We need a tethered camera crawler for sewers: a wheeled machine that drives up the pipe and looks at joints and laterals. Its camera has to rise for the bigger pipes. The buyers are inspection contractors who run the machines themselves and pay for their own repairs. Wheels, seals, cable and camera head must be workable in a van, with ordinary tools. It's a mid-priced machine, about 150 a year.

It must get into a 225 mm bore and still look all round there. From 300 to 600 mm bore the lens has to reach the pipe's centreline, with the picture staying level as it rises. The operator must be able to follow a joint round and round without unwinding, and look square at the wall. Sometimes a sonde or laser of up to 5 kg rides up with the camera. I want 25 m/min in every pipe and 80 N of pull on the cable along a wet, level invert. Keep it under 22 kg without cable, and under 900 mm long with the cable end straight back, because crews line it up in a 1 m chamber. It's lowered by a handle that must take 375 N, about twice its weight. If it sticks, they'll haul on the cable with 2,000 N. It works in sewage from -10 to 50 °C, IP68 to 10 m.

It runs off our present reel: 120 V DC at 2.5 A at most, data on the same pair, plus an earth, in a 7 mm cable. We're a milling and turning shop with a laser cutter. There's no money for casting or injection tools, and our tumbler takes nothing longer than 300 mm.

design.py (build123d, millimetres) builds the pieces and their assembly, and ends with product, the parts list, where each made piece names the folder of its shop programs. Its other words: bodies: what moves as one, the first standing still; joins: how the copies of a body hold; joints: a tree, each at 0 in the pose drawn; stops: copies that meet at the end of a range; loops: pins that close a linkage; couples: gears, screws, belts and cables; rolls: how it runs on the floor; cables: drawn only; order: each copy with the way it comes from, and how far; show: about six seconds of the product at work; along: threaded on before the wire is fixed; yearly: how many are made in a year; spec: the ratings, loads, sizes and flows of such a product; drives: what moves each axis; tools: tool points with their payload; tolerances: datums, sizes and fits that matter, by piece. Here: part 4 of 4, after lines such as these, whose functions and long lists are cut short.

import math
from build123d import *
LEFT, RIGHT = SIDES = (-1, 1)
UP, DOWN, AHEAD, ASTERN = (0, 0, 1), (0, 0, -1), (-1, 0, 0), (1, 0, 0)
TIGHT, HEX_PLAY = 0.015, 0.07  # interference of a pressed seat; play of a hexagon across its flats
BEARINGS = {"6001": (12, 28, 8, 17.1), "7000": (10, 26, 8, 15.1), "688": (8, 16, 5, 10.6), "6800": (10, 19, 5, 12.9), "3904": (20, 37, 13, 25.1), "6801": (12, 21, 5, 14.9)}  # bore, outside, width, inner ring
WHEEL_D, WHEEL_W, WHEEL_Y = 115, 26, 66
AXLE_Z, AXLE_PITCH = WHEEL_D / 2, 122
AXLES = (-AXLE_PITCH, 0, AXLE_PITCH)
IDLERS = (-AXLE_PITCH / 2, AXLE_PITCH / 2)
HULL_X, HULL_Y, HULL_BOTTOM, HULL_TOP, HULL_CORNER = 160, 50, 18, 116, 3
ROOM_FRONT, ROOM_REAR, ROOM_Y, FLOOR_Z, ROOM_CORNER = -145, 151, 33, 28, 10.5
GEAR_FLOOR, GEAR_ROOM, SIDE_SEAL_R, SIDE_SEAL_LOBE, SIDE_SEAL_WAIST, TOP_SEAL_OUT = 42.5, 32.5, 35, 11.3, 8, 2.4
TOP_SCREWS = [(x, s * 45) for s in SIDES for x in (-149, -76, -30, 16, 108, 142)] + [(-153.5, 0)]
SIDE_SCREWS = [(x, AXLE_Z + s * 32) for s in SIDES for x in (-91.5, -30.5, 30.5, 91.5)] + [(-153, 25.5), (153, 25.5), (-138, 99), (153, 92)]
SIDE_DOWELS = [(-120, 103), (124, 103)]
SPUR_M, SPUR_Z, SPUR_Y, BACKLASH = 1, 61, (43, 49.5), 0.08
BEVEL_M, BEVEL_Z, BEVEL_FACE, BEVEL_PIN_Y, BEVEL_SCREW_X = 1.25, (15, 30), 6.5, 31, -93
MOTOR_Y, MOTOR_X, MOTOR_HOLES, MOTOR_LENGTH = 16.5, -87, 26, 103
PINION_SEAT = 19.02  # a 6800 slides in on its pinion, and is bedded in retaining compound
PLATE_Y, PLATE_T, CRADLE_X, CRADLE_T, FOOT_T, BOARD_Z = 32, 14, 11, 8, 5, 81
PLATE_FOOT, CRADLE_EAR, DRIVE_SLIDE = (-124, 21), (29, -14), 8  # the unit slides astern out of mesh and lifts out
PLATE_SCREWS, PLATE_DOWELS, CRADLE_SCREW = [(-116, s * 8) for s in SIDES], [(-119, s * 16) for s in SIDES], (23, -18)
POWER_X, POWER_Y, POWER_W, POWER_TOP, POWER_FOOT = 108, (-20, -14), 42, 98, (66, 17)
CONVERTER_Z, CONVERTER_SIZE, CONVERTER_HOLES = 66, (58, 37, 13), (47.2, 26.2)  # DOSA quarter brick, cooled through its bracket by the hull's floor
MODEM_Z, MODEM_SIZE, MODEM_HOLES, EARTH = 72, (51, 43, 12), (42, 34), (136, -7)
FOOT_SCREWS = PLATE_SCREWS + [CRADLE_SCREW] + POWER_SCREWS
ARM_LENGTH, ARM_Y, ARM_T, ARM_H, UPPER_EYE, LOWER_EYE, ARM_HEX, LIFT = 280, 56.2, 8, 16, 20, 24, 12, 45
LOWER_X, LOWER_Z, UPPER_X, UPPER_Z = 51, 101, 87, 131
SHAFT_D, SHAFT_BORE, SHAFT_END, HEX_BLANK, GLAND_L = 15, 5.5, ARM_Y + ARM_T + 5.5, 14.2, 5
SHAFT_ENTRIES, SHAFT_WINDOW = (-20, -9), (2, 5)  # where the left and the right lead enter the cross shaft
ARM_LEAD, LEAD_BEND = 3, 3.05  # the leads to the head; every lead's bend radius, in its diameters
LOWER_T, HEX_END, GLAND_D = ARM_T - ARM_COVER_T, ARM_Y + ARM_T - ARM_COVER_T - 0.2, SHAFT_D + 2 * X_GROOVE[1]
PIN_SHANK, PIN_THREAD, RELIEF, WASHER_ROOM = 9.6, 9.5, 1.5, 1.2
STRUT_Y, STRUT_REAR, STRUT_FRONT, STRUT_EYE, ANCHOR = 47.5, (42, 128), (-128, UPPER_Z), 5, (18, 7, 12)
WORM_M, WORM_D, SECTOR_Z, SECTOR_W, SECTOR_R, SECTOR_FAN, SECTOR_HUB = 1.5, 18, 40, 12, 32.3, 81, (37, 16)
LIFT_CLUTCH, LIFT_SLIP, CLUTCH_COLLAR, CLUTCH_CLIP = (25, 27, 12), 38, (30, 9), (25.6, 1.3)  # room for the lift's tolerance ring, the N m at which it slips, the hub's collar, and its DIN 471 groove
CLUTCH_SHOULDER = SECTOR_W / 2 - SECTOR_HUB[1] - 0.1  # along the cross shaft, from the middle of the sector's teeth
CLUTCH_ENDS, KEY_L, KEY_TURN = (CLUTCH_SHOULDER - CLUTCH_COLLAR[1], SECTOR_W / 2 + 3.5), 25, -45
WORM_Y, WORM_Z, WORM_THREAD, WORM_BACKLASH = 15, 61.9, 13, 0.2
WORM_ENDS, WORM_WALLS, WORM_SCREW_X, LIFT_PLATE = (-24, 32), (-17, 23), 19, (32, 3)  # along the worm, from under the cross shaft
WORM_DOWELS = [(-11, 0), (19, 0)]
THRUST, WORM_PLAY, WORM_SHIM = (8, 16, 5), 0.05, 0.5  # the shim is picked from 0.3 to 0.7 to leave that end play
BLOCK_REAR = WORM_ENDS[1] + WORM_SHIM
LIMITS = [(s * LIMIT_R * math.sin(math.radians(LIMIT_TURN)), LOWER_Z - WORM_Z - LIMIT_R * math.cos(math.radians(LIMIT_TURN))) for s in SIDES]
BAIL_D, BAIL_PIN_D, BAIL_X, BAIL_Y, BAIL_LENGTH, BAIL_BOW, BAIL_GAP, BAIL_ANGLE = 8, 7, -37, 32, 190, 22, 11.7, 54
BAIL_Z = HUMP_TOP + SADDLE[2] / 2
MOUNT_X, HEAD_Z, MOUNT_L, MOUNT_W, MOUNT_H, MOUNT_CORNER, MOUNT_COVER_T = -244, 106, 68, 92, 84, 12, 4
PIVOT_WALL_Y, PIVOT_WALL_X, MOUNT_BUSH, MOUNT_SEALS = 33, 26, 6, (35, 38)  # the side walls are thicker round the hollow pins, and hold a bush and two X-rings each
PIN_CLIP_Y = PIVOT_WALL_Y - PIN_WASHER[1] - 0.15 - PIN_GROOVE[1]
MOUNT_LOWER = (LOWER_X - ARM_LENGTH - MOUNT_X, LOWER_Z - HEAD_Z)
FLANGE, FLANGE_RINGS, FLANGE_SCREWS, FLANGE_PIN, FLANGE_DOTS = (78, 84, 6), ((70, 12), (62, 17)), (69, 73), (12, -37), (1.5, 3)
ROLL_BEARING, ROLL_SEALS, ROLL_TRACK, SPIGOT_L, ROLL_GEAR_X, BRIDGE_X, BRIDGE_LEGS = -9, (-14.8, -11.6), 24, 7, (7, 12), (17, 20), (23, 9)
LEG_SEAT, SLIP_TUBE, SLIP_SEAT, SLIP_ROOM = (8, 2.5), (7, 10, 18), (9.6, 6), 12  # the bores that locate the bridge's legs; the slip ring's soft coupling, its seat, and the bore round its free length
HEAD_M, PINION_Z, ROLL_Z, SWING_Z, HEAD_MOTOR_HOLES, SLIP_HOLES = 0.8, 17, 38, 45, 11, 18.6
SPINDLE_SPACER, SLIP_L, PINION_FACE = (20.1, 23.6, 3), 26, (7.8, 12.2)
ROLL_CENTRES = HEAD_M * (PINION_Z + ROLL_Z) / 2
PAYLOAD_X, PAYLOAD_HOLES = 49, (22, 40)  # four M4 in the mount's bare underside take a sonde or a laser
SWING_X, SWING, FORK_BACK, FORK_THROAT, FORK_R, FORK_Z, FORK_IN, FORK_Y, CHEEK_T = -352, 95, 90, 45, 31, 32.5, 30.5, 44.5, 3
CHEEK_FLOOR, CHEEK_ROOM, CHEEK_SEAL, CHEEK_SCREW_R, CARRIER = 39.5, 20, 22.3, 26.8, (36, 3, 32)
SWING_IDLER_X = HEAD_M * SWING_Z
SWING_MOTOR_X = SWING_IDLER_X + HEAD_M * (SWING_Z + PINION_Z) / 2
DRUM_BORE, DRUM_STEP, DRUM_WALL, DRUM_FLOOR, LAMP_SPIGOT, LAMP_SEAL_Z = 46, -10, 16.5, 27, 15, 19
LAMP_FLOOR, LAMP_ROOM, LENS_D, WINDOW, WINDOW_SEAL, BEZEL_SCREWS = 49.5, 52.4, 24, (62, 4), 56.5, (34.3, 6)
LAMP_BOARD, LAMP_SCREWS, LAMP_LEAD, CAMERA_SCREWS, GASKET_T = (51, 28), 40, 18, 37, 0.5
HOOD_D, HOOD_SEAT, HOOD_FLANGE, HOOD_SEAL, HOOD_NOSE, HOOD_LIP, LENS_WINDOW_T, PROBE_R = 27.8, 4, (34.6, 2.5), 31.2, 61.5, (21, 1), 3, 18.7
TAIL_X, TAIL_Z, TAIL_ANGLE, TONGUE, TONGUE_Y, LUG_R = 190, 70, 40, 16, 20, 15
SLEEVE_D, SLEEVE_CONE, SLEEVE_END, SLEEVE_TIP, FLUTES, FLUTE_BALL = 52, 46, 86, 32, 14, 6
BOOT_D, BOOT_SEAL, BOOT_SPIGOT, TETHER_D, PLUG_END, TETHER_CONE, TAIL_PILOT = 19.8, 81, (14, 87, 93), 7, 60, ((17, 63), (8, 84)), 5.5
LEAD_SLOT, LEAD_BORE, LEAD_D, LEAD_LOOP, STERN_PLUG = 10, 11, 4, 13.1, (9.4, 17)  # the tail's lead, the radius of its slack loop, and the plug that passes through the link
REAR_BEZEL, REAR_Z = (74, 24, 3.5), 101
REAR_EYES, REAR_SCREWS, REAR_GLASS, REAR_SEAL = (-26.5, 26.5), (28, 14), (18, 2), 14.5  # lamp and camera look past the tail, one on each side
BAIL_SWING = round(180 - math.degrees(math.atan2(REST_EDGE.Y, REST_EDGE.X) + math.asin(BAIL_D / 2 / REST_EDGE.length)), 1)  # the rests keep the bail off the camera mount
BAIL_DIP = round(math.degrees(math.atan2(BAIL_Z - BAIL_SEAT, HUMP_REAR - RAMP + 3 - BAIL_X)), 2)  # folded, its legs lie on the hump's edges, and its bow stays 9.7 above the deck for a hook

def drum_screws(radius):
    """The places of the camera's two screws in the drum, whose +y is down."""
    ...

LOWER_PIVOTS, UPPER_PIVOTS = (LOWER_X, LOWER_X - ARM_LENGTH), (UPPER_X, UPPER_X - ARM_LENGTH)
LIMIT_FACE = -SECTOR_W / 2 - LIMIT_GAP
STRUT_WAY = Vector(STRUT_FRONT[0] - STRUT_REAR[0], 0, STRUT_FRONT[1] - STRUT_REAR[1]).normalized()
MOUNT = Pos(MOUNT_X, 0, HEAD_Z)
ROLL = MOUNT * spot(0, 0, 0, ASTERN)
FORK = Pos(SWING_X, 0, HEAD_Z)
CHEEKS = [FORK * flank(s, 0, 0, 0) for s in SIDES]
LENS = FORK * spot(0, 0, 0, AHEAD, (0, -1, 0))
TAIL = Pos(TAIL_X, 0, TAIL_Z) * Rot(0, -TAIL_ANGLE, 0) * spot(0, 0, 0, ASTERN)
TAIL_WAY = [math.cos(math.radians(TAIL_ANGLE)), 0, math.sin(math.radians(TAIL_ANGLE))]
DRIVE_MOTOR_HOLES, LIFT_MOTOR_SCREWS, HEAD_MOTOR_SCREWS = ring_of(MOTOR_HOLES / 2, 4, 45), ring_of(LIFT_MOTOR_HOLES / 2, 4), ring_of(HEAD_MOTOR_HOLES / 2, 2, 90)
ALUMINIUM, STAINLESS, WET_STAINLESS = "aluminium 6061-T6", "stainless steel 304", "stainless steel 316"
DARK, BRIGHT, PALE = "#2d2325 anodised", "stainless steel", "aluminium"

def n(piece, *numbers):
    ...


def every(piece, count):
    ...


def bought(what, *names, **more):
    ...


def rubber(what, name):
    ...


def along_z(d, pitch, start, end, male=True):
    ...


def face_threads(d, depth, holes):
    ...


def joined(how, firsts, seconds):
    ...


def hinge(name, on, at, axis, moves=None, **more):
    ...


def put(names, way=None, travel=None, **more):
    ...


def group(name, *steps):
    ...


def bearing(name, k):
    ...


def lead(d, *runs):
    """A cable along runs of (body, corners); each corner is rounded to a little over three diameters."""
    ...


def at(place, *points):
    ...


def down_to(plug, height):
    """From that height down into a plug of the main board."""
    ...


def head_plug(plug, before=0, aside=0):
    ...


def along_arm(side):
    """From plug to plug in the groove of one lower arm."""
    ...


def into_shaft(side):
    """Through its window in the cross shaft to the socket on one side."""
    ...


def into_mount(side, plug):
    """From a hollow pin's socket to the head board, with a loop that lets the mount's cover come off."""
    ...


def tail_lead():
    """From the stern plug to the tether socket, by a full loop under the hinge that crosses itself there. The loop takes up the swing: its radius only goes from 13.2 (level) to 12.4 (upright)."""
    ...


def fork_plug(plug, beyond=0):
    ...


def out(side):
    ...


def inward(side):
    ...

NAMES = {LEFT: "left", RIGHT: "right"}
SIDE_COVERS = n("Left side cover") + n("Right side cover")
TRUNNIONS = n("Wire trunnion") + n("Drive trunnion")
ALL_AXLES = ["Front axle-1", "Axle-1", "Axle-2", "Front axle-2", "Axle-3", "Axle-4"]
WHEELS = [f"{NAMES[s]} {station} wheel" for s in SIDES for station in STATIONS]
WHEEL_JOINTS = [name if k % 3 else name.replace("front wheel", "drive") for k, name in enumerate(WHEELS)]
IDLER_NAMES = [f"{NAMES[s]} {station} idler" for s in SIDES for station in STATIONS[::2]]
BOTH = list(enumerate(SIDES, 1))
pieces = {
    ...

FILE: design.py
    **bought(LIFT_GEARMOTOR := "DC gear motor 28 mm, 24 V 10 W 4000 rpm, planetary 189:1, 2.5 N m, with encoder and suppression", "Lift gearmotor", finish="steel", grams=190, threads=face_threads(2.5, 7, LIFT_MOTOR_SCREWS)),
    **bought(LIFT_GEARMOTOR, "Lift gearmotor shaft", finish="steel", grams=5),
    **bought(HEAD_MOTOR := "DC gear motor 16 mm, 24 V 2 W 5000 rpm, planetary 370:1, 0.4 N m, with encoder and suppression", "Head gearmotor", finish="steel", grams=45, threads=face_threads(2, 4.5, HEAD_MOTOR_SCREWS)),
    **bought(HEAD_MOTOR, "Head gearmotor shaft", finish="steel", grams=1),
    **bought(GAS_STRUT := "gas strut 6/12, 30 mm stroke, 195 long, 70 N, stainless", "Gas strut cylinder", finish=BRIGHT, material=STAINLESS, grams=55),
    **bought(GAS_STRUT, "Gas strut rod", finish="chrome", material=STAINLESS, grams=22),
    **bought("capsule slip ring 12.5 mm, 18 ways, 2 A", "Slip ring stator", finish="black plastic", grams=9), **bought("capsule slip ring 12.5 mm, 18 ways, 2 A", "Slip ring rotor", finish="black plastic", grams=3),
    **bought("DC-DC converter, quarter brick, 43 to 160 V in, 24 V 240 W out, with fuse, current limit, filter and plug-in terminals", "Converter", finish="black plastic", grams=85),
    **bought("power-line modem with Ethernet switch and serial port, plug-in terminals, 24 V 3 W", "Line modem", finish="aluminium", grams=40),
    **bought("inductive limit switch M5 x 0.5, 2.5 mm range, NPN, 24 V", "Limit switch", finish=BRIGHT, grams=4, threads=[along_z(5, 0.5, 18, 0)]),
    **bought("lock nut M5 x 0.5", "Limit switch nut", material=STAINLESS, finish=BRIGHT, threads=[along_z(5, 0.5, 0, 2.5, False)]),
    **bought("serrated ring terminal M4, tinned", "Earth terminal", material="copper", finish="tin"),
    **bought("zoom camera block 1080p 10x, Ethernet, 9 to 18 V 3 W", "Zoom camera", finish="black plastic", grams=95),
    **bought("NTC temperature probe 10 k, M3 stud, with lead", "Heat probe", finish=BRIGHT, grams=1.5, threads=[along_z(3, 0.5, 0, -4.5)]),
    **bought("rear camera 1080p, M10 x 1 barrel, 24 V 1 W", "Rear camera", finish="black plastic", grams=8, threads=[along_z(10, 1, 9, 0)]),
    **bought("LED lamp M10 x 1 with driver, 24 V 2 W", "Rear lamp", finish="white plastic", grams=5, threads=[along_z(10, 1, 9, 0)]),
    **bought("toughened glass ring 62 x 28 x 4", "Front window", material="glass", finish="clear", grams=24), **bought("toughened glass window 24 x 3, anti-reflection coated", "Lens window", material="glass", finish="clear", grams=3.4),
    **bought("toughened glass window 18 x 2", "Rear window", material="glass", finish="clear", grams=1.3),
    **bought("fill valve M8 x 1 with sealing ring and cap", "Fill valve", material=STAINLESS, finish=BRIGHT, grams=8, threads=[along_z(8, 1, 0, -7)]),
    **bought("watertight bulkhead socket M10 x 1 with sealing ring, three pins, keyed, IP68, 250 V 5 A, with lead", "Stern socket", material=STAINLESS, finish=BRIGHT, grams=9, threads=[along_z(10, 1, 0, -9), along_z(8, 0.75, 8, 3)]),
    **bought("watertight plug 9.4 mm with coupling ring, three sockets, keyed, IP68, 250 V 5 A, moulded onto the tether socket's lead", "Stern plug", material=STAINLESS, finish=BRIGHT, grams=4, threads=[along_z(8, 0.75, 3.5, 8, False)]),
    **bought("watertight socket, six pins, keyed, shell bonded to the earth pin, M20 x 1.5 with sealing ring, moulded polyurethane lead with a set loop, 250 V 10 A", "Tether socket", material=STAINLESS, finish=BRIGHT, grams=30, threads=[along_z(20, 1.5, 0, -11)]),
    **bought("tether plug, six sockets, keyed, 250 V 10 A", "Tether plug", finish="black plastic", grams=10),
    **rubber("strain relief boot for 7 mm cable, NBR", "Tether boot"), **bought("epoxy potting compound, 2 ml", "Tether potting", material="resin", finish="black plastic", grams=2.5),
    **bought("watertight socket 7 mm, four pins, keyed, IP68, 60 V 3 A, with lead", "Arm socket", finish="black plastic", grams=1),
    **bought("watertight right-angle plug 7 mm, four pins, keyed, IP68, 60 V 3 A, moulded onto the arm's lead", "Arm plug", finish="black plastic", grams=1),
}

bodies = {
    "hull": ["Hull-1"],
    **{name: [ALL_AXLES[k - 1], *[f"{p}-{k}" for p in ("Axle key", "Axle gear", "Axle sleeve", "Sleeve O-ring", "Wheel hub", "Tyre", "Wheel washer", "Wheel bolt")], *n("Axle bearing inner ring", k, k + 6)]
       + (n("Bevel wheel", k // 3 + 1) + n("Bevel cross pin", k // 3 + 1) if k % 3 == 1 else []) for k, name in enumerate(WHEELS, 1)},
    **{name: n("Idler gear", k) + n("Small bearing outer ring", k) for k, name in enumerate(IDLER_NAMES, 1)},
    **{f"{NAMES[s]} motor": n("Drive gearmotor shaft", k) + n("Bevel pinion", k) + n("Shaft set screw", k) + n("Pinion bearing inner ring", k) for k, s in BOTH},
    "worm": ["Worm-1", "Lift gearmotor shaft-1", "Worm set screw-1", "Thrust bearing inner ring-1", "Worm bearing inner ring-1"],
    "lower arms": ["Cross shaft-1", "Worm sector-1", "Clutch hub-1", "Lift tolerance ring-1", "Clutch circlip-1", "Sector key-1", "Set screw-1", *every("Lower arm", 2), *every("Hollow pin", 2),
                   *every("Pin circlip", 2), *every("Lead bedding", 2), *every("Cap nut", 4), *every("Arm socket", 4), *every("Arm plug", 4), *every("Arm cover", 2), *every("Arm cover screw", 6)],
    **{f"{NAMES[s]} upper arm": n("Upper arm", k) + n("Flanged bush", 2 * k - 1, 2 * k) + n("Strut clip", k) + n("Strut spacer", k) for k, s in BOTH},
    **{f"{NAMES[s]} strut": n("Gas strut cylinder", k) + n("Strut bush", 2 * k - 1) for k, s in BOTH},
    **{f"{NAMES[s]} strut rod": n("Gas strut rod", k) + n("Strut bush", 2 * k) for k, s in BOTH},
    "mount": ["Camera mount-1", "Mount cover-1", "Mount cover O-ring-1", *every("Mount cover screw", 8), "Head board-1", *every("Head board screw", 4), "Hoop bar-1", *every("Hoop bar screw", 2), "Guard hoop-1",
              *n("Set screw", 2, 3, 4, 5), "Fill valve-2", "Roll flange-1", "Flange O-ring-1", *every("Flange screw", 4), "Locating pin-1", *every("Roll X-ring", 2), "Bore circlip-1", "Roll bearing outer ring-1",
              "Roll bridge-1", *every("Bridge screw", 2), "Slip ring stator-1", *every("Slip ring screw", 2), "Head gearmotor-1", *n("Head motor screw", 1, 2), *every("Mount bush", 2), *n("Lift X-ring", 5, 6, 7, 8),
              *every("Inner thrust washer", 2), *n("Thrust washer", 3, 4), *every("Front pivot block", 2), *every("Front block screw", 4), *n("Pivot pin", 2, 4)],
    "roll pinion": ["Head gearmotor shaft-1", "Pinion hub-1", "Tolerance ring-1", "Head pinion-1", "Pinion set screw-1"],
    "fork": ["Fork-1", "Roll spindle-1", "Roll bearing inner ring-1", "Spindle spacer-1", "Spindle key-1", "Roll gear-1", "Spindle circlip-1", *every("Spindle screw", 4), "Spindle O-ring-1", "Slip ring rotor-1", "Slip ring coupling-1",
             *every("Cheek cover", 2), *every("Cheek O-ring", 2), *every("Cheek screw", 14), "Motor carrier-1", *every("Carrier screw", 2), "Head gearmotor-2", *n("Head motor screw", 3, 4), *every("Swing X-ring", 2),
             *every("Swing bearing outer ring", 2), "Dowel-7", "Fill valve-3", "Fork board-1", *every("Fork board screw", 2)],
    "swing idler": ["Swing idler gear-1"],
    "swing pinion": ["Head gearmotor shaft-2", "Pinion hub-2", "Tolerance ring-2", "Head pinion-2", "Pinion set screw-2"],
    "camera": ["Camera housing-1", "Wire trunnion-1", "Drive trunnion-1", *every("Trunnion O-ring", 2), *every("Trunnion set screw", 2), *every("Swing bearing inner ring", 2),
               "Swing gear-1", "Swing stop pin-1", "Lamp housing-1", "Lamp housing O-ring-1", *every("Lamp housing screw", 2), "Heat probe-1", "Lens hood-1", "Hood O-ring-1", "Lens window-1",
               "Zoom camera-1", *every("Camera screw", 2), "Lamp thermal pad-1", "Lamp board-1", *every("Lamp board screw", 2), "Window O-ring-1", "Window gasket-1", "Front window-1", "Front bezel-1", *every("Front bezel screw", 6)],
    "bail": ["Bail-1", *every("Bail pin", 2), *every("Bail screw", 2)],
    "tail": ["Tail link-1", "Tail O-ring-1", "Tether socket-1", "Tether plug-1", "Tether anchor-1", "Tether potting-1", "Tether boot-1", "Boot O-ring-1", "Plug sleeve-1", *every("Tail pin", 2)],
}

COVER_OF_AXLE = [cover for cover in SIDE_COVERS for _ in AXLES]
joins = [
    *joined("press", every("Axle bearing outer ring", 6) + every("Idler pin", 4) + n("Dowel", 1, 2, 3, 4, 5, 6, 8, 9) + every("Cross shaft bush", 2), ["Hull-1"]),
    *joined("press", n("Axle bearing outer ring", *range(7, 13)), COVER_OF_AXLE), *joined("press", every("Axle lip seal", 12), 2 * COVER_OF_AXLE),
    *joined("press", every("Axle bearing inner ring", 12), 2 * ALL_AXLES), *joined("press", every("Bevel cross pin", 2), every("Front axle", 2)),
    *joined("press", every("Small bearing inner ring", 4), every("Idler pin", 4)), *joined("press", every("Small bearing outer ring", 4), every("Idler gear", 4)),
    *joined("press", every("Pinion bearing inner ring", 2), every("Bevel pinion", 2)),
    *joined("press", n("Worm bearing inner ring") + n("Thrust bearing inner ring"), ["Worm-1"]), *joined("press", n("Worm bearing outer ring") + n("Worm bush"), ["Worm block-1"]),
    *joined("overmould", every("Tyre", 6), every("Wheel hub", 6)),
    *joined("press", every("Mount bush", 2) + ["Locating pin-1"], ["Camera mount-1"]),
    *joined("press", every("Strut bush", 4), [f"Gas strut {end}-{k}" for k, _ in BOTH for end in ("cylinder", "rod")]),
    *joined("press", every("Flanged bush", 6), n("Upper arm", 1, 1, 2, 2) + 2 * ["Tail bracket-1"]),
    ["Roll bearing outer ring-1", "Roll flange-1", "press"], ["Roll bearing inner ring-1", "Roll spindle-1", "press"],
    *joined("press", every("Swing bearing outer ring", 2) + ["Dowel-7"], ["Fork-1"]),
    *joined("press", every("Swing bearing inner ring", 2), TRUNNIONS), ["Swing stop pin-1", "Swing gear-1", "press"],  # the pin is also captive between its slot and the cheek cover
    *joined("press", 2 * every("Tolerance ring", 2), every("Pinion hub", 2) + every("Head pinion", 2)), *joined("press", n("Clutch hub") + n("Worm sector"), ["Lift tolerance ring-1"]),
    *joined("press", n("Slip ring rotor") + n("Roll spindle"), ["Slip ring coupling-1"]),
    *joined("glue", every("Pinion bearing outer ring", 2), ["Motor plate-1"]),  # retaining compound, of the grade that comes apart
    ["Swing gear-1", "Drive trunnion-1", "glue"], *joined("glue", every("Pinion hub", 2), every("Head gearmotor shaft", 2)),  # retaining compound
    *joined("glue", every("Arm socket", 4), 2 * ["Cross shaft-1"] + every("Hollow pin", 2)), ["Lens window-1", "Lens hood-1", "glue"],  # epoxy, which also seals them
    *joined("glue", n("Tether potting") + n("Tether plug") + n("Tether boot"), ["Tether anchor-1"]),
    *joined("glue", every("Bail friction pad", 2), every("Bail saddle", 2)), *joined("glue", every("Lead bedding", 2), ["Cross shaft-1"]),
]

joints = [
    *[hinge(WHEEL_JOINTS[k], "hull", (AXLES[k % 3], SIDES[k // 3] * WHEEL_Y, AXLE_Z), (0, -1, 0), WHEELS[k]) for k in range(6)],
    *[hinge(name, "hull", (IDLERS[k % 2], SIDES[k // 2] * SPUR_Y[0], AXLE_Z), (0, -1, 0)) for k, name in enumerate(IDLER_NAMES)],
    *[hinge(f"{NAMES[s]} motor", "hull", (MOTOR_X, s * MOTOR_Y, AXLE_Z), ASTERN) for s in SIDES],
    hinge("lift", "hull", (LOWER_X, 0, LOWER_Z), (0, 1, 0), "lower arms", range=[0, LIFT]),
    hinge("worm", "hull", (LOWER_X, WORM_Y, WORM_Z), ASTERN),
    hinge("mount pivot", "lower arms", (LOWER_PIVOTS[1], 0, LOWER_Z), (0, 1, 0), "mount"),
    *[hinge(f"{NAMES[s]} upper arm", "hull", (UPPER_X, s * (ARM_Y + ARM_T / 2), UPPER_Z), (0, 1, 0)) for s in SIDES],
    *[hinge(f"{NAMES[s]} strut", "hull", (STRUT_REAR[0], s * STRUT_Y, STRUT_REAR[1]), (0, 1, 0)) for s in SIDES],
    *[{**hinge(f"{NAMES[s]} strut rod", f"{NAMES[s]} strut", (STRUT_REAR[0], s * STRUT_Y, STRUT_REAR[1]), STRUT_WAY), "type": "slide", "range": [-5, 25]} for s in SIDES],
    hinge("head roll", "mount", (MOUNT_X, 0, HEAD_Z), ASTERN, "fork"),
    hinge("roll pinion", "mount", (MOUNT_X + BRIDGE_X[1], 0, HEAD_Z + ROLL_CENTRES), ASTERN),
    hinge("head swing", "fork", (SWING_X, 0, HEAD_Z), (0, 1, 0), "camera", range=[-SWING, SWING]),
    hinge("swing idler", "fork", (SWING_X + SWING_IDLER_X, CHEEK_FLOOR + 2.5, HEAD_Z), (0, 1, 0)),
    hinge("swing pinion", "fork", (SWING_X + SWING_MOTOR_X, CARRIER[2], HEAD_Z), (0, 1, 0)),
    hinge("bail", "hull", (BAIL_X, 0, BAIL_Z), (0, -1, 0), range=[-BAIL_ANGLE - BAIL_DIP, BAIL_SWING - BAIL_ANGLE], holds_by=["Bail friction pad-1", "Bail pin-1"]),
    hinge("tail", "hull", (TAIL_X, 0, TAIL_Z), (0, -1, 0), range=[-TAIL_ANGLE, 90 - TAIL_ANGLE], holds_by=["Tail friction ring-1", "Tail link-1"]),
]


def mesh(follows, drive, ratio, follower, driver):
    return {"follows": follows, "drive": drive, "ratio": ratio, "between": [follower, driver]}


couples = [
    *[step for k, idler in enumerate(IDLER_NAMES) for a in [k + k // 2] for step in (
        mesh(idler, WHEEL_JOINTS[a], -1, f"Idler gear-{k + 1}", f"Axle gear-{a + 1}"), mesh(WHEEL_JOINTS[a + 1], idler, -1, f"Axle gear-{a + 2}", f"Idler gear-{k + 1}"))],
    *[mesh(f"{NAMES[s]} motor", f"{NAMES[s]} drive", s * BEVEL_Z[1] / BEVEL_Z[0], f"Bevel pinion-{k}", f"Bevel wheel-{k}") for k, s in BOTH],
    mesh("worm", "lift", SECTOR_Z, "Worm-1", "Worm sector-1"),
    mesh("roll pinion", "head roll", -ROLL_Z / PINION_Z, "Head pinion-1", "Roll gear-1"),
    mesh("swing idler", "head swing", -1, "Swing idler gear-1", "Swing gear-1"),
    mesh("swing pinion", "swing idler", -SWING_Z / PINION_Z, "Head pinion-2", "Swing idler gear-1"),
]


def side_steps(k, s):
    """Bearings, axles and gears of one side."""
    axles, idlers = range(3 * k - 2, 3 * k + 1), (2 * k - 1, 2 * k)
    steps = [put(n("Idler pin", *idlers) + n("Cross shaft bush", k) + n("Dowel", *idlers), out(s), 25)]
    for a in axles:
        steps += [put(bearing("Axle bearing", a), out(s), 25),
                  group(f"axle {a}", put(ALL_AXLES[a - 1]), put(f"Axle key-{a}", ASTERN, 10), put(f"Axle gear-{a}", inward(s), 35)), put(f"@axle {a}", out(s), 40)]
    for i in idlers:
        steps += [group(f"idler {i}", put(f"Idler gear-{i}"), put(bearing("Small bearing", i), inward(s), 10)), put(f"@idler {i}", out(s), 20), put(f"Idler spacer-{i}", out(s), 10)]
    return steps + [put(f"Bevel wheel-{k}", path=[[0, -13 * s, 0], [0, 0, 90]]), put(f"Bevel cross pin-{k}", ASTERN, 25)]


def gland_steps(k, s):
    """The two X-rings at one end of the cross shaft, from outside."""
    return [put(name, out(s), 25) for name in (f"Lift X-ring-{2 * k - 1}", f"Back-up ring-{k}", f"Lift X-ring-{2 * k}", f"Thrust washer-{k}")]


def hollow_pin_steps(k, s):
    """One lower pivot of the mount; the circlip goes on through the open front, before the head."""
    return [put(f"Lift X-ring-{2 * k + 3}", inward(s), 10), put(f"Lift X-ring-{2 * k + 4}", out(s), 15), put(f"Mount bush-{k}", out(s), 15), put(f"Thrust washer-{k + 2}", out(s), 10),
            put(f"Hollow pin-{k}", out(s), 25), put(f"Inner thrust washer-{k}", inward(s), 10), put(f"Pin circlip-{k}", inward(s), 10), put(f"Arm socket-{k + 2}", out(s), 28)]


def cover_steps(k, s):
    """The cover goes on while the hull is empty, so that an anvil backs each axle's inner end. Grease keeps the O-ring in its groove, and no seal meets a shaft."""
    axles, count = range(3 * k - 2, 3 * k + 1), len(SIDE_SCREWS)
    return [group(f"side cover {k}", put(SIDE_COVERS[k - 1]), *[put(bearing("Axle bearing", a + 6), inward(s), 15) for a in axles], put(n("Axle lip seal", *axles), out(s), 20),
                  put(n("Axle lip seal", *[a + 6 for a in axles]), out(s), 15)),
            put(f"Side cover O-ring-{k}", out(s), 45), put(f"@side cover {k}", out(s), 45), put(n("Side cover screw", *range(count * (k - 1) + 1, count * k + 1)) + n("Arm stop", k), out(s), 20)]


def arm_steps(k, s):
    return [put(n("Arm plug", k, k + 2), out(s), 25), put(f"Arm cover-{k}", out(s), 15), put(n("Arm cover screw", *range(3 * k - 2, 3 * k + 1)) + n("Cap nut", 2 * k - 1, 2 * k), out(s), 12),
            group(f"strut {k}", put(n("Gas strut cylinder", k) + n("Gas strut rod", k)), put(n("Strut bush", 2 * k - 1, 2 * k), out(s), 8)), put(f"@strut {k}", UP, 30), put(f"Rear strut screw-{k}", out(s), 20),
            group(f"upper arm {k}", put(f"Upper arm-{k}"), put(n("Flanged bush", 2 * k - 1, 2 * k), inward(s), 12), put(f"Strut spacer-{k}", inward(s), 12)),
            put(f"@upper arm {k}", out(s), 20), put(n("Pivot pin", 2 * k - 1, 2 * k), out(s), 22), put(f"Strut clip-{k}", AHEAD, 10)]


def pinion_steps(k, way, screw_way):
    """A head pinion with its hub, onto a motor whose shaft points that way."""
    return [group(f"pinion {k}", put(f"Pinion hub-{k}"), put(f"Tolerance ring-{k}", way, 8), put(f"Head pinion-{k}", way, 8)), put(f"@pinion {k}", way, 14), put(f"Pinion set screw-{k}", screw_way, 20)]


def wheel_steps(a):
    s = SIDES[a > 3]
    return [group(f"axle sleeve {a}", put(f"Axle sleeve-{a}"), put(f"Sleeve O-ring-{a}", out(s), 8)), put(f"@axle sleeve {a}", out(s), 32),
            group(f"wheel {a}", put(f"Wheel hub-{a}"), put(f"Tyre-{a}", in_place="poured")), put(f"@wheel {a}", out(s), 30), put(f"Wheel washer-{a}", out(s), 12), put(f"Wheel bolt-{a}", out(s), 22)]


BAIL_WAY = [math.cos(math.radians(BAIL_ANGLE)), 0, math.sin(math.radians(BAIL_ANGLE))]
KEY_WAY = [math.cos(math.radians(KEY_TURN)), 0, -math.sin(math.radians(KEY_TURN))]
order = [
    put("Hull-1"), *side_steps(1, LEFT), *cover_steps(1, LEFT), *side_steps(2, RIGHT), *cover_steps(2, RIGHT),
    # Each bevel pinion stands in a nest while its bearing is pressed on by the inner ring; the two then slide into the plate and onto the motor's shaft.
    *[group(f"bevel pinion {k}", put(f"Bevel pinion-{k}"), put(bearing("Pinion bearing", k), ASTERN, 15)) for k, s in BOTH],
    group("drive unit", put("Motor plate-1"),
          *[step for k, s in BOTH for step in (put(n("Drive gearmotor", k) + n("Drive gearmotor shaft", k), ASTERN, 30), put(n("Drive motor screw", *range(4 * k - 3, 4 * k + 1)), AHEAD, 25))],
          *[step for k, s in BOTH for step in (put(f"@bevel pinion {k}", AHEAD, 25), put(f"Shaft set screw-{k}", out(s), 18))],
          put("Motor cradle-1", ASTERN, 15), put("Main board-1", UP, 15), put(every("Main board screw", 4), UP, 12)),
    put("Earth terminal-1", UP, 100), put("Earth screw-1", UP, 100), put(n("Dowel", 5, 6, 8, 9), UP, 100),
    group("worm shaft", put("Worm-1"), put(bearing("Thrust bearing", 1), AHEAD, 15), put(bearing("Worm bearing", 1), ASTERN, 12)),
    group("lift motor", put("Lift motor plate-1"), put(["Lift gearmotor-1", "Lift gearmotor shaft-1"], ASTERN, 25), put(every("Lift motor screw", 4), AHEAD, 25)),
    group("worm drive", put("Worm block-1"), put("Worm bush-1", AHEAD, 10), put("@worm shaft", ASTERN, 60), put("Worm shim-1", ASTERN, 10), put("@lift motor", ASTERN, 25), put(every("Lift plate screw", 4), ASTERN, 70),
          put("Worm set screw-1", UP, 30), put(every("Limit switch", 2), out(LEFT), 20), put(every("Limit switch nut", 2), out(LEFT), 16)),
    put("@worm drive", UP, 100), put(every("Floor screw", 3), UP, 100),
    group("lift clutch", put("Clutch hub-1"), put("Lift tolerance ring-1", out(RIGHT), 22), put("Worm sector-1", out(RIGHT), 25), put("Clutch circlip-1", out(RIGHT), 8)),
    put("@lift clutch", UP, 50), put("Cross shaft-1", out(LEFT), 125), put("Sector key-1", path=[[0, -KEY_L, 0], [25 * v for v in KEY_WAY]]), put("Set screw-1", KEY_WAY, 15),
    *[put(f"Arm socket-{k}", out(s), 28) for k, s in BOTH], put(every("Lead bedding", 2), in_place="poured"),
    group("power unit", put("Power bracket-1"), put("Converter-1", out(RIGHT), 15), put(every("Converter screw", 4), out(RIGHT), 22), put("Line modem-1", out(LEFT), 15), put(every("Modem screw", 4), out(LEFT), 22)),
    put("@power unit", UP, 100), put("@drive unit", path=[[DRIVE_SLIDE, 0, 0], [0, 0, 100]]), put(every("Foot screw", len(FOOT_SCREWS)), UP, 100),
    *gland_steps(1, LEFT), *gland_steps(2, RIGHT),
    put(["Rear camera-1", "Rear lamp-1"], ASTERN, 30), put(every("Rear window O-ring", 2) + ["Stern socket-1", "Fill valve-1"], ASTERN, 15), put(every("Rear window", 2), ASTERN, 10),
    put("Rear bezel-1", ASTERN, 10), put(every("Rear bezel screw", 4), ASTERN, 15),
    group("tail bracket", put("Tail bracket-1"), put("Flanged bush-5", path=[[0, 12, 0], [30, 0, 0]]), put("Flanged bush-6", path=[[0, -12, 0], [30, 0, 0]]),
          *[put(f"Tail friction ring-{k}", path=[[0, -5 * s, 0], [30, 0, 0]]) for k, s in BOTH]),
    # The stern plug, on the tether socket's lead, passes through the link and the loose bracket, and is coupled by hand before the bracket goes on. Nothing is potted in place.
    group("tail link", put("Tail link-1"), put("Tether socket-1", TAIL_WAY, 15), put("Tail O-ring-1", TAIL_WAY, 30)),
    put("Stern plug-1", ASTERN, 15), put("@tail bracket", ASTERN, 20), put(every("Tail bracket screw", 4), ASTERN, 25),
    put("@tail link", ASTERN, 45), *[put(f"Tail pin-{k}", out(s), 28) for k, s in BOTH],
    group("top cover", put("Top cover-1"), put(every("Rear pivot block", 2) + every("Strut anchor", 2), UP, 20), put(every("Rear block screw", 4) + every("Anchor screw", 4), DOWN, 18)),
    put("Top cover O-ring-1", UP, 10), put("@top cover", UP, 20), put(every("Top cover screw", len(TOP_SCREWS)), UP, 30),
    group("lens hood", put("Lens hood-1"), put("Lens window-1", ASTERN, 20), put("Hood O-ring-1", AHEAD, 10)),
    group("camera", put("Lamp housing-1"), put("Heat probe-1", ASTERN, 10), put("Zoom camera-1", ASTERN, 45), put(every("Camera screw", 2), ASTERN, 45),
          put(["Lamp thermal pad-1", "Window O-ring-1"], AHEAD, 12), put("Lamp board-1", AHEAD, 12), put(every("Lamp board screw", 2), AHEAD, 15), put("@lens hood", AHEAD, 15),
          put("Front window-1", AHEAD, 10), put("Window gasket-1", AHEAD, 10), put("Front bezel-1", AHEAD, 10), put(every("Front bezel screw", 6), AHEAD, 16), put("Lamp housing O-ring-1", ASTERN, 50)),
    group("camera housing", put("Camera housing-1"), *[put(f"Trunnion O-ring-{k}", out(s), 8) for k, s in BOTH]),
    group("swing motor", put("Motor carrier-1"), put(["Head gearmotor-2", "Head gearmotor shaft-2"], out(LEFT), 16), put(n("Head motor screw", 3, 4), out(RIGHT), 15), *pinion_steps(2, out(RIGHT), ASTERN)),
    group("swing gear", put("Swing gear-1"), put("Swing stop pin-1", out(LEFT), 8)),
    group("roll bridge", put("Roll bridge-1"), put(["Head gearmotor-1", "Head gearmotor shaft-1"], ASTERN, 16), put(n("Head motor screw", 1, 2), AHEAD, 20), *pinion_steps(1, AHEAD, UP)),
    group("roll flange", put("Roll flange-1"), put("Roll X-ring-2", ASTERN, 22), put("Roll X-ring-1", AHEAD, 8), put(bearing("Roll bearing", 1), ASTERN, 20), put("Bore circlip-1", ASTERN, 8)),
    # The slip ring's crimped leads are drawn through the spindle, and go into their plug in the left cheek before its cover shuts it.
    group("head", put("Fork-1"), *[put(names, out(s), 18) for k, s in BOTH for names in (n("Swing X-ring", k), bearing("Swing bearing", k))], put("Dowel-7", out(RIGHT), 15), put("Fill valve-3", DOWN, 20),
          put("@camera housing", AHEAD, 80), *[put(TRUNNIONS[k - 1], out(s), 32) for k, s in BOTH], put(every("Trunnion set screw", 2), AHEAD, 30),
          put("@camera", AHEAD, 62), *[put(f"Lamp housing screw-{k}", (CHEEKS[1] * place).z_axis.direction, 20) for k, place in enumerate(drum_screws(0), 1)],
          put("@swing motor", out(RIGHT), 65), put(every("Carrier screw", 2), out(RIGHT), 20), put("@swing gear", out(RIGHT), 10), put("Swing idler gear-1", out(RIGHT), 10),
          put("Spindle O-ring-1", ASTERN, 10), put("Roll spindle-1", ASTERN, 10), put(every("Spindle screw", 4), ASTERN, 45),
          put("@roll flange", ASTERN, 36), put("Spindle spacer-1", ASTERN, 15), put("Spindle key-1", UP, 25), put("Roll gear-1", ASTERN, 12), put("Spindle circlip-1", ASTERN, 8),
          put("Slip ring coupling-1", ASTERN, 22), put("@roll bridge", ASTERN, 15), put(every("Bridge screw", 2), ASTERN, 25), put(["Slip ring stator-1", "Slip ring rotor-1"], ASTERN, 15), put(every("Slip ring screw", 2), ASTERN, 30),
          put("Fork board-1", out(LEFT), 12), put(every("Fork board screw", 2), out(LEFT), 14),
          *[put(names, out(s), 12) for k, s in BOTH for names in (n("Cheek O-ring", k), n("Cheek cover", k), n("Cheek screw", *range(7 * k - 6, 7 * k + 1)))]),
    group("mount cover", put("Mount cover-1"), put("Head board-1", AHEAD, 10), put(every("Head board screw", 4), AHEAD, 10)),
    # The head is bolted on while the mount's back is open; all leads are plugged into the head board before its cover goes on.
    group("mount", put("Camera mount-1"), put("Locating pin-1", AHEAD, 10),
          *[step for k, s in BOTH for step in (put(f"Front pivot block-{k}", out(s), 25), put(n("Front block screw", 2 * k - 1, 2 * k), out(s), 25), *hollow_pin_steps(k, s))],
          put("Flange O-ring-1", AHEAD, 10), put("@head", AHEAD, 72), put(every("Flange screw", 4), AHEAD, 15),
          put("Mount cover O-ring-1", ASTERN, 10), put("@mount cover", ASTERN, 15), put(every("Mount cover screw", 8), ASTERN, 15),
          put("Fill valve-2", out(RIGHT), 15), put("Hoop bar-1", DOWN, 15), put(every("Hoop bar screw", 2), DOWN, 32)),
    put("Lower arm-1", out(LEFT), 20), put("@mount", path=[[0, 20, 0], [-60, 0, 0]]), put("Lower arm-2", out(RIGHT), 20), *arm_steps(1, LEFT), *arm_steps(2, RIGHT),
    *[group(f"saddle {k}", put(f"Bail saddle-{k}"), put(f"Bail friction pad-{k}", inward(s), 12), put(f"Bail pin-{k}", out(s), 15)) for k, s in BOTH],
    group("bail", put("Bail-1"), *[step for k, s in BOTH for step in (put(f"@saddle {k}", DOWN, 20), put(f"Bail screw-{k}", out(s), 12))]),
    put("@bail", UP, 20), put(every("Saddle screw", 4), UP, 20), put(every("Bail rest", 2), UP, 20), put(every("Rest screw", 4), UP, 35),
    put("Guard hoop-1", AHEAD, 25), put(n("Set screw", 2, 3, 4, 5), DOWN, 10),
    *[step for a in range(1, 7) for step in wheel_steps(a)],
    group("tether", put("Tether anchor-1"), put("Tether boot-1", TAIL_WAY, 10), put("Tether potting-1", in_place="poured"), put("Tether plug-1", [-v for v in TAIL_WAY], 8)),
    group("sleeve", put("Plug sleeve-1"), put("Boot O-ring-1", TAIL_WAY, 10)), put("@tether", TAIL_WAY, 12), put("@sleeve", TAIL_WAY, 100),
]

# Electrics
# Tether: 120 V DC from the reel's isolated, fused supply with insulation monitor, 2.5 A at most, with data on the same pair. The latching stop button on the reel cuts that supply, and with it every drive.
# The tail's lead carries that pair and the earth from the tether socket to the stern plug, whose live contacts are sockets.
# Earth: one core ends on the hull's earth screw, and the power bracket stands on bare metal beside it. The socket's shell earths the tail link and the sleeve through their bare threads.
# 24 V, 10 A: the converter limits its own current. On the main board it feeds both drive bridges (3 A each, limited to 3.7 A) and the lift bridge (0.6 A, limited to 0.87 A),
# and through a resettable fuse each: the head (1.1 A), the modem with the rear camera (0.17 A), the rear lamp (0.08 A) and the limit switches (0.02 A).
# 3.3 V, 0.15 A: a regulator on the main board and one on the head board, for their controllers, sensors and the motors' encoders.
# Each gearmotor has one lead with two motor cores and four encoder cores; the bridges brake by shorting the motor.
# Head: 24 V and the serial line go through the left lower arm, Ethernet through the right, each by a lead with a plug at both pivots, to the head board.
# Its bridges drive roll and swing (limited to 0.11 A), and its converter gives 15 V for the zoom camera (0.2 A) and the lamps (0.8 A at most), which a MOSFET dims, and turns down when the heat probe passes 55 C.
# Slip ring: Ethernet (4), swing motor (2), its encoder (2), the fork board's sensor bus (2), the heat probe, 3.3 V, 15 V, the lamps' return and ground; three ways are spare.
# Sensors: each of the three sealed rooms has a 30 bar pressure sensor on its board. The accelerometer on the fork board gives the roll angle from gravity, at once after power-up.
OVER_SHAFT = 118
BRICK_Y, BRICK_TOP, MODEM_Y, MODEM_TOP = POWER_Y[1] + CONVERTER_SIZE[2] / 2, CONVERTER_Z + CONVERTER_SIZE[0] / 2, POWER_Y[0] - 4, MODEM_Z + MODEM_SIZE[0] / 2
cables = [
    lead(TETHER_D, ("tail", at(TAIL, (0, 0, TETHER_CONE[0][1]), (0, 0, SLEEVE_END + 90)))),
    tail_lead(),
    lead(LEAD_D, ("hull", [(ROOM_REAR, 0, TAIL_Z), (ROOM_REAR - 5, 0, TAIL_Z), (132, BRICK_Y, TAIL_Z), (POWER_X + CONVERTER_SIZE[1] / 2, BRICK_Y, TAIL_Z)])),
    lead(1.8, ("hull", [(ROOM_REAR, 0, TAIL_Z - 1), (EARTH[0] + 7.7, 0, TAIL_Z - 1), (EARTH[0] + 7.7, EARTH[1], 50), (EARTH[0] + 7.7, EARTH[1], FLOOR_Z + 8)])),
    lead(2.5, ("hull", [(117, BRICK_Y, BRICK_TOP), (117, BRICK_Y, 106), (117, MODEM_Y, 106), (117, MODEM_Y, MODEM_TOP)])),
    lead(4, ("hull", [(98, BRICK_Y, BRICK_TOP), (98, BRICK_Y, OVER_SHAFT + 3), (15, BRICK_Y + 12, OVER_SHAFT + 3), *down_to("supply", OVER_SHAFT + 3)])),
    *[lead(3, ("hull", [(MOTOR_X + MOTOR_LENGTH, s * MOTOR_Y, AXLE_Z), (25.5, s * MOTOR_Y, AXLE_Z), (25.5, s * 3, 72), (25.5, s * 3, 99), *down_to(f"{NAMES[s]} motor", 99)])) for s in SIDES],
    lead(3, ("hull", [(145, WORM_Y, WORM_Z + 10), (145, WORM_Y, 86), (100, 23.5, 86), (72, 23.5, OVER_SHAFT + 4.5), *down_to("lift motor", OVER_SHAFT + 4.5)])),
    *[lead(2.5, ("hull", [(LOWER_X + x, WORM_Y + LIMIT_FACE - 24, WORM_Z + z), (LOWER_X + x, y, WORM_Z + z), (33, y, high), (20, y, over), *down_to(plug, over)]))
      for (x, z), y, high, over, plug in zip(LIMITS, (-23.5, -27.5), (88, 84), (104, 107.5), ("low limit", "high limit"))],

    lead(2.5, ("hull", [(ROOM_REAR - 14.5, REAR_EYES[1], REAR_Z), (110, REAR_EYES[1], REAR_Z), (110, 8, 108), (110, MODEM_Y, 108), (110, MODEM_Y, MODEM_TOP)])),
    lead(2.5, ("hull", [(ROOM_REAR - 8.5, REAR_EYES[0], REAR_Z), (136, REAR_EYES[0], REAR_Z), (126, -15.5, REAR_Z), (102, -15.5, REAR_Z), (80, -15.5, OVER_SHAFT + 6.5), (20, -15.5, OVER_SHAFT + 6.5), *down_to("rear lamps", OVER_SHAFT + 6.5)])),
    lead(2.5, ("hull", [(99, MODEM_Y, MODEM_TOP), (99, MODEM_Y, OVER_SHAFT - 1), (70, -21, OVER_SHAFT - 1), (10, -21, OVER_SHAFT - 1), *down_to("modem", OVER_SHAFT - 1)])),
    lead(ARM_LEAD, ("hull", [*down_to("head", LOWER_Z + 4)[::-1], (20, SHAFT_ENTRIES[0], LOWER_Z + 4)]), into_shaft(LEFT)),
    lead(ARM_LEAD, ("hull", [(93, MODEM_Y, MODEM_TOP), (93, MODEM_Y, 112), (76, -11, 112), (40, -9, OVER_SHAFT), (16, -9, OVER_SHAFT + 2), (16, -9, LOWER_Z), (27, -9, LOWER_Z)]), into_shaft(RIGHT)),
    *[lead(ARM_LEAD, along_arm(s)) for s in SIDES], lead(ARM_LEAD, *into_mount(LEFT, "supply")), lead(ARM_LEAD, *into_mount(RIGHT, "video")),
    lead(2.5, ("mount", [*at(MOUNT, (BRIDGE_X[1] + SLIP_L, 0, 0), (53.7, 0, 0), (53.7, 0, -24), (30, 0, -24), (30, -16, -8), (30, -22, 12), (47.7, -22, 12)), *head_plug("slip ring", 7.7, 6), *head_plug("slip ring", 0, 6)])),
    lead(1.2, ("mount", [*at(MOUNT, (BRIDGE_X[1] + SLIP_L, 3.3, -3), (50, 3.3, -3), (50, 16, -5), (24, 22, -5), (24, 11, -5), (42, 11, 1), (47.5, 10, 6.5)), *head_plug("sensors", 4.4), *head_plug("sensors")])),
    lead(2.5, ("mount", [*at(MOUNT, (46, 7.7, ROLL_CENTRES), (46, 31.5, ROLL_CENTRES), (28, 31.5, ROLL_CENTRES), (28, 16, 6.5)), *head_plug("roll motor")])),
    lead(2.5, ("fork", [*at(ROLL, (0, 0, BRIDGE_X[1] - 11)), *at(FORK, (72, 0, 0), (72, -42, -3)), *fork_plug("slip ring", 6), *fork_plug("slip ring")])),
    lead(2.5, ("fork", [*at(FORK, (SWING_MOTOR_X + 2, CARRIER[2] - 47, 3), (SWING_MOTOR_X + 2, -42, 7)), *fork_plug("swing motor", 3), *fork_plug("swing motor")])),
    lead(2, ("fork", [*fork_plug("camera"), *at(FORK, (-1.8, -43.2, 0), (-1.8, -34, 0))]), ("camera", at(FORK, (0, -24, 0), (0, -14, 0)))),
    lead(2, ("camera", at(LENS, (0, LAMP_LEAD, 2), (0, LAMP_LEAD, LAMP_FLOOR + GASKET_T)))),
    lead(1.2, ("camera", at(LENS, (0, -PROBE_R, LAMP_SPIGOT - 4), (0, -PROBE_R, 0), (15.2, -17.5, 0), (15.2, -1, 0)))),
]

product = {
    "name": "Pipe inspection crawler robot",
    "yearly": 150,
    "pieces": pieces,
    "bodies": bodies,
    "joins": joins,
    "joints": joints,
    "couples": couples,
    "loops": [loop for s in SIDES for loop in (
        {"between": [f"{NAMES[s]} upper arm", "mount"], "at": [UPPER_PIVOTS[1], s * (ARM_Y + ARM_T / 2), UPPER_Z], "axis": [0, 1, 0]},
        {"between": [f"{NAMES[s]} strut rod", f"{NAMES[s]} upper arm"], "at": [STRUT_FRONT[0], s * STRUT_Y, STRUT_FRONT[1]], "axis": [0, 1, 0]})],
    "stops": [{"joint": "lift", "at": 0, "between": ["Lower arm-1", "Arm stop-1"]},
              {"joint": "bail", "at": -BAIL_ANGLE - BAIL_DIP, "between": ["Bail-1", "Top cover-1"]}, {"joint": "bail", "at": BAIL_SWING - BAIL_ANGLE, "between": ["Bail-1", "Bail rest-1"]},
              *[{"joint": "tail", "at": angle, "between": ["Tail link-1", "Tail bracket-1"]} for angle in (-TAIL_ANGLE, 90 - TAIL_ANGLE)]],
    # Gearmotor x ratio x efficiency: drive 2.7 x 2 x 0.95; lift 2.5 x 40 x 0.31, self-locking; roll 0.4 x 2.24 x 0.95; swing 0.4 x 2.65 x 0.9. The bridges' current limits set the peaks, but for the lift's, which its clutch sets.
    "drives": [*[{"joint": f"{NAMES[s]} drive", "by": n("Drive gearmotor", k) + n("Drive gearmotor shaft", k), "rated": 5.1, "peak": 6.3, "speed": 535} for k, s in BOTH],
               {"joint": "lift", "by": ["Lift gearmotor-1", "Lift gearmotor shaft-1"], "rated": 31, "peak": LIFT_SLIP, "speed": 3.2},
               {"joint": "head roll", "by": ["Head gearmotor-1", "Head gearmotor shaft-1"], "rated": 0.85, "peak": 1.3, "speed": 36},
               {"joint": "head swing", "by": ["Head gearmotor-2", "Head gearmotor shaft-2"], "rated": 0.95, "peak": 1.4, "speed": 30}],
    "tools": [{"on": "Camera mount-1", "at": [MOUNT_X + PAYLOAD_X, 0, HEAD_Z - MOUNT_H / 2], "payload_kg": 5}, {"on": "Lens window-1", "at": [SWING_X - HOOD_NOSE + HOOD_LIP[1], 0, HEAD_Z], "payload_kg": 0}],
    # Each drive turns its front axle; the gears carry it to the other two.
    "rolls": {"along": list(AHEAD), "wheels": [[joint, f"Tyre-{k}"] for k, joint in enumerate(WHEEL_JOINTS, 1)]},
    # The gears' centres hold to 0.035, which takes a sixth of their backlash; each axle's two bearings, and the bevel pinions, are placed from the dowels.
    # So are the cross shaft's bushes and glands, which stay within 0.07 of each other against 0.21 of squeeze; the worm's centres hold to 0.09, a third of what its backlash allows.
    "tolerances": {
        "Hull": {"general": "ISO 2768-mK", "datums": [[0, 0, HULL_BOTTOM], [0, -HULL_Y, HULL_TOP - 5], [HULL_X, 30, 30]],
                 "features": [*[{"at": [x, s * (HULL_Y - 3), z], "d": 4, "position": 0.035} for s in SIDES for x, z in SIDE_DOWELS],
                              *[{"at": [x, s * (GEAR_FLOOR - 4), AXLE_Z], "d": d, "position": 0.035} for s in SIDES for xs, d in ((AXLES, 28 - TIGHT), (IDLERS, 8)) for x in xs],
                              *[{"at": [LOWER_X, s * (HULL_Y - 7), LOWER_Z], "d": 17, "size": "H7", "position": 0.035} for s in SIDES],
                              *[{"at": [x, y, FLOOR_Z - 3], "d": 4, "position": 0.05} for x, y in PLATE_DOWELS + [(LOWER_X + x, WORM_Y + y) for x, y in WORM_DOWELS]],
                              {"at": [LOWER_X, WORM_Y, FLOOR_Z], "place": 0.04}]},
        **{name: {"general": "ISO 2768-mK", "datums": [[0, 40, 0], [0, HULL_BOTTOM - AXLE_Z, 2], [HULL_X, 0, 2]],
                  "features": [{"at": [-s * SIDE_DOWELS[0][0], SIDE_DOWELS[0][1] - AXLE_Z, 2], "d": 4.02, "position": 0.035}, *[{"at": [x, 0, 4], "d": 28 - TIGHT, "position": 0.035} for x in AXLES],
                               {"at": [-s * LOWER_X, LOWER_Z - AXLE_Z, 2], "d": GLAND_D, "size": "H8", "position": 0.035}]}
           for name, s in (("Left side cover", LEFT), ("Right side cover", RIGHT))},
        "Motor plate": {"general": "ISO 2768-fH", "datums": [[0, FLOOR_Z - AXLE_Z, -5], [0, 10, -PLATE_T], [PLATE_Y, -15, -5]],
                        "features": [{"at": [s * MOTOR_Y, 0, z], "d": d, "position": 0.05} for s in SIDES for z, d in ((2 - PLATE_T, PINION_SEAT), (-2, 20.03))]},
        "Worm block": {"general": "ISO 2768-fH", "datums": [[5, -8, FLOOR_Z - WORM_Z], [5, LIFT_PLATE[0] / 2, -25], [BLOCK_REAR, 0, -25]],
                       "features": [*[{"at": [x, 0, 0], "d": d, "size": "H7", "position": 0.05} for x, d in ((BLOCK_REAR - 4, 26), (WORM_ENDS[0] + 2, 10))],
                                    {"at": [*WORM_DOWELS[0], FLOOR_Z - WORM_Z + 2], "d": 4.02, "position": 0.05},
                                    {"at": [-WORM_THREAD - THRUST[2] - WORM_PLAY, 6.5, 0], "place": 0.05}]},
        "Worm": {"general": "ISO 2768-fH", "datums": [[6, 0, WORM_ENDS[1] - 8], [5, 0, WORM_ENDS[1] - 4]], "features": [{"at": [6, 0, -WORM_THREAD], "place": 0.05}]},
        "Clutch hub": {"general": "ISO 2768-fH", "datums": [[-14.3, 0, CLUTCH_SHOULDER], [-SHAFT_D / 2 - 0.01, 0, 0]],
                       "features": [{"at": [0, 0, -2], "d": LIFT_CLUTCH[0], "size": "h8", "position": 0.03}]},
        "Camera mount": {"general": "ISO 2768-mK", "datums": [[0, 42, 0], [30, 0, -MOUNT_H / 2], [30, -MOUNT_W / 2, 10]],
                         "features": [*[{"at": [MOUNT_LOWER[0], s * y, MOUNT_LOWER[1]], "d": d, "position": 0.05} for s in SIDES for y, d in ((MOUNT_W / 2 - 3, 17), *[(y, GLAND_D) for y in MOUNT_SEALS])],
                                      *[{"at": [MOUNT_LOWER[0], s * PIVOT_WALL_Y, 10], "place": 0.05} for s in SIDES], {"at": [30, MOUNT_W / 2, 10], "place": 0.05}]},
        "Hollow pin": {"general": "ISO 2768-fH", "datums": [[9, 0, MOUNT_W / 2 + WASHER_ROOM], [SHAFT_D / 2 - 0.02, 0, 42]], "features": [{"at": [7.3, 0, PIN_CLIP_Y], "place": 0.05}]},
        "Roll flange": {"general": "ISO 2768-mK", "datums": [[36, 0, 0], [BEARINGS["3904"][1] / 2, 0, 0], [*FLANGE_PIN, -3]],
                        "features": [{"at": [s * BRIDGE_LEGS[0], BRIDGE_LEGS[1], SPIGOT_L - 1.5], "d": LEG_SEAT[0], "size": "H7", "position": 0.03} for s in SIDES]},
        "Roll bridge": {"general": "ISO 2768-fH", "datums": [[0, 12, BRIDGE_X[1]], [5, 0, BRIDGE_X[0] + 1]],
                        "features": [*[{"at": [s * BRIDGE_LEGS[0], BRIDGE_LEGS[1], SPIGOT_L], "d": LEG_SEAT[0] - 0.06, "position": 0.03} for s in SIDES],
                                     {"at": [0, ROLL_CENTRES, BRIDGE_X[0] + 1], "d": 6.02, "position": 0.05}]}},
    "cables": cables,
    "order": order,
    "show": [{"move": {"roll": 300}, "seconds": 1.5}, {"move": {"lift": LIFT}, "seconds": 1.5}, {"light": True, "seconds": 0.3}, {"move": {"head swing": 85}, "seconds": 0.8},
             {"move": {"head roll": 360}, "seconds": 1.8}, {"move": {"head swing": 0, "lift": 0}, "seconds": 1.2}],
    "spec": {"grams": 19000, "volts": 120, "watts": 190, "ip": 68, "use": "outdoor, wet", "depth_m": 10, "celsius": [-10, 50], "size": [None, 184, None],
             "loads": [{"on": "Tether anchor-1", "newtons": 2000, "way": TAIL_WAY}, {"on": "Bail-1", "newtons": 375, "way": BAIL_WAY, "at": [BAIL_X + BAIL_LENGTH * BAIL_WAY[0], 0, BAIL_Z + BAIL_LENGTH * BAIL_WAY[2]]}]},
}
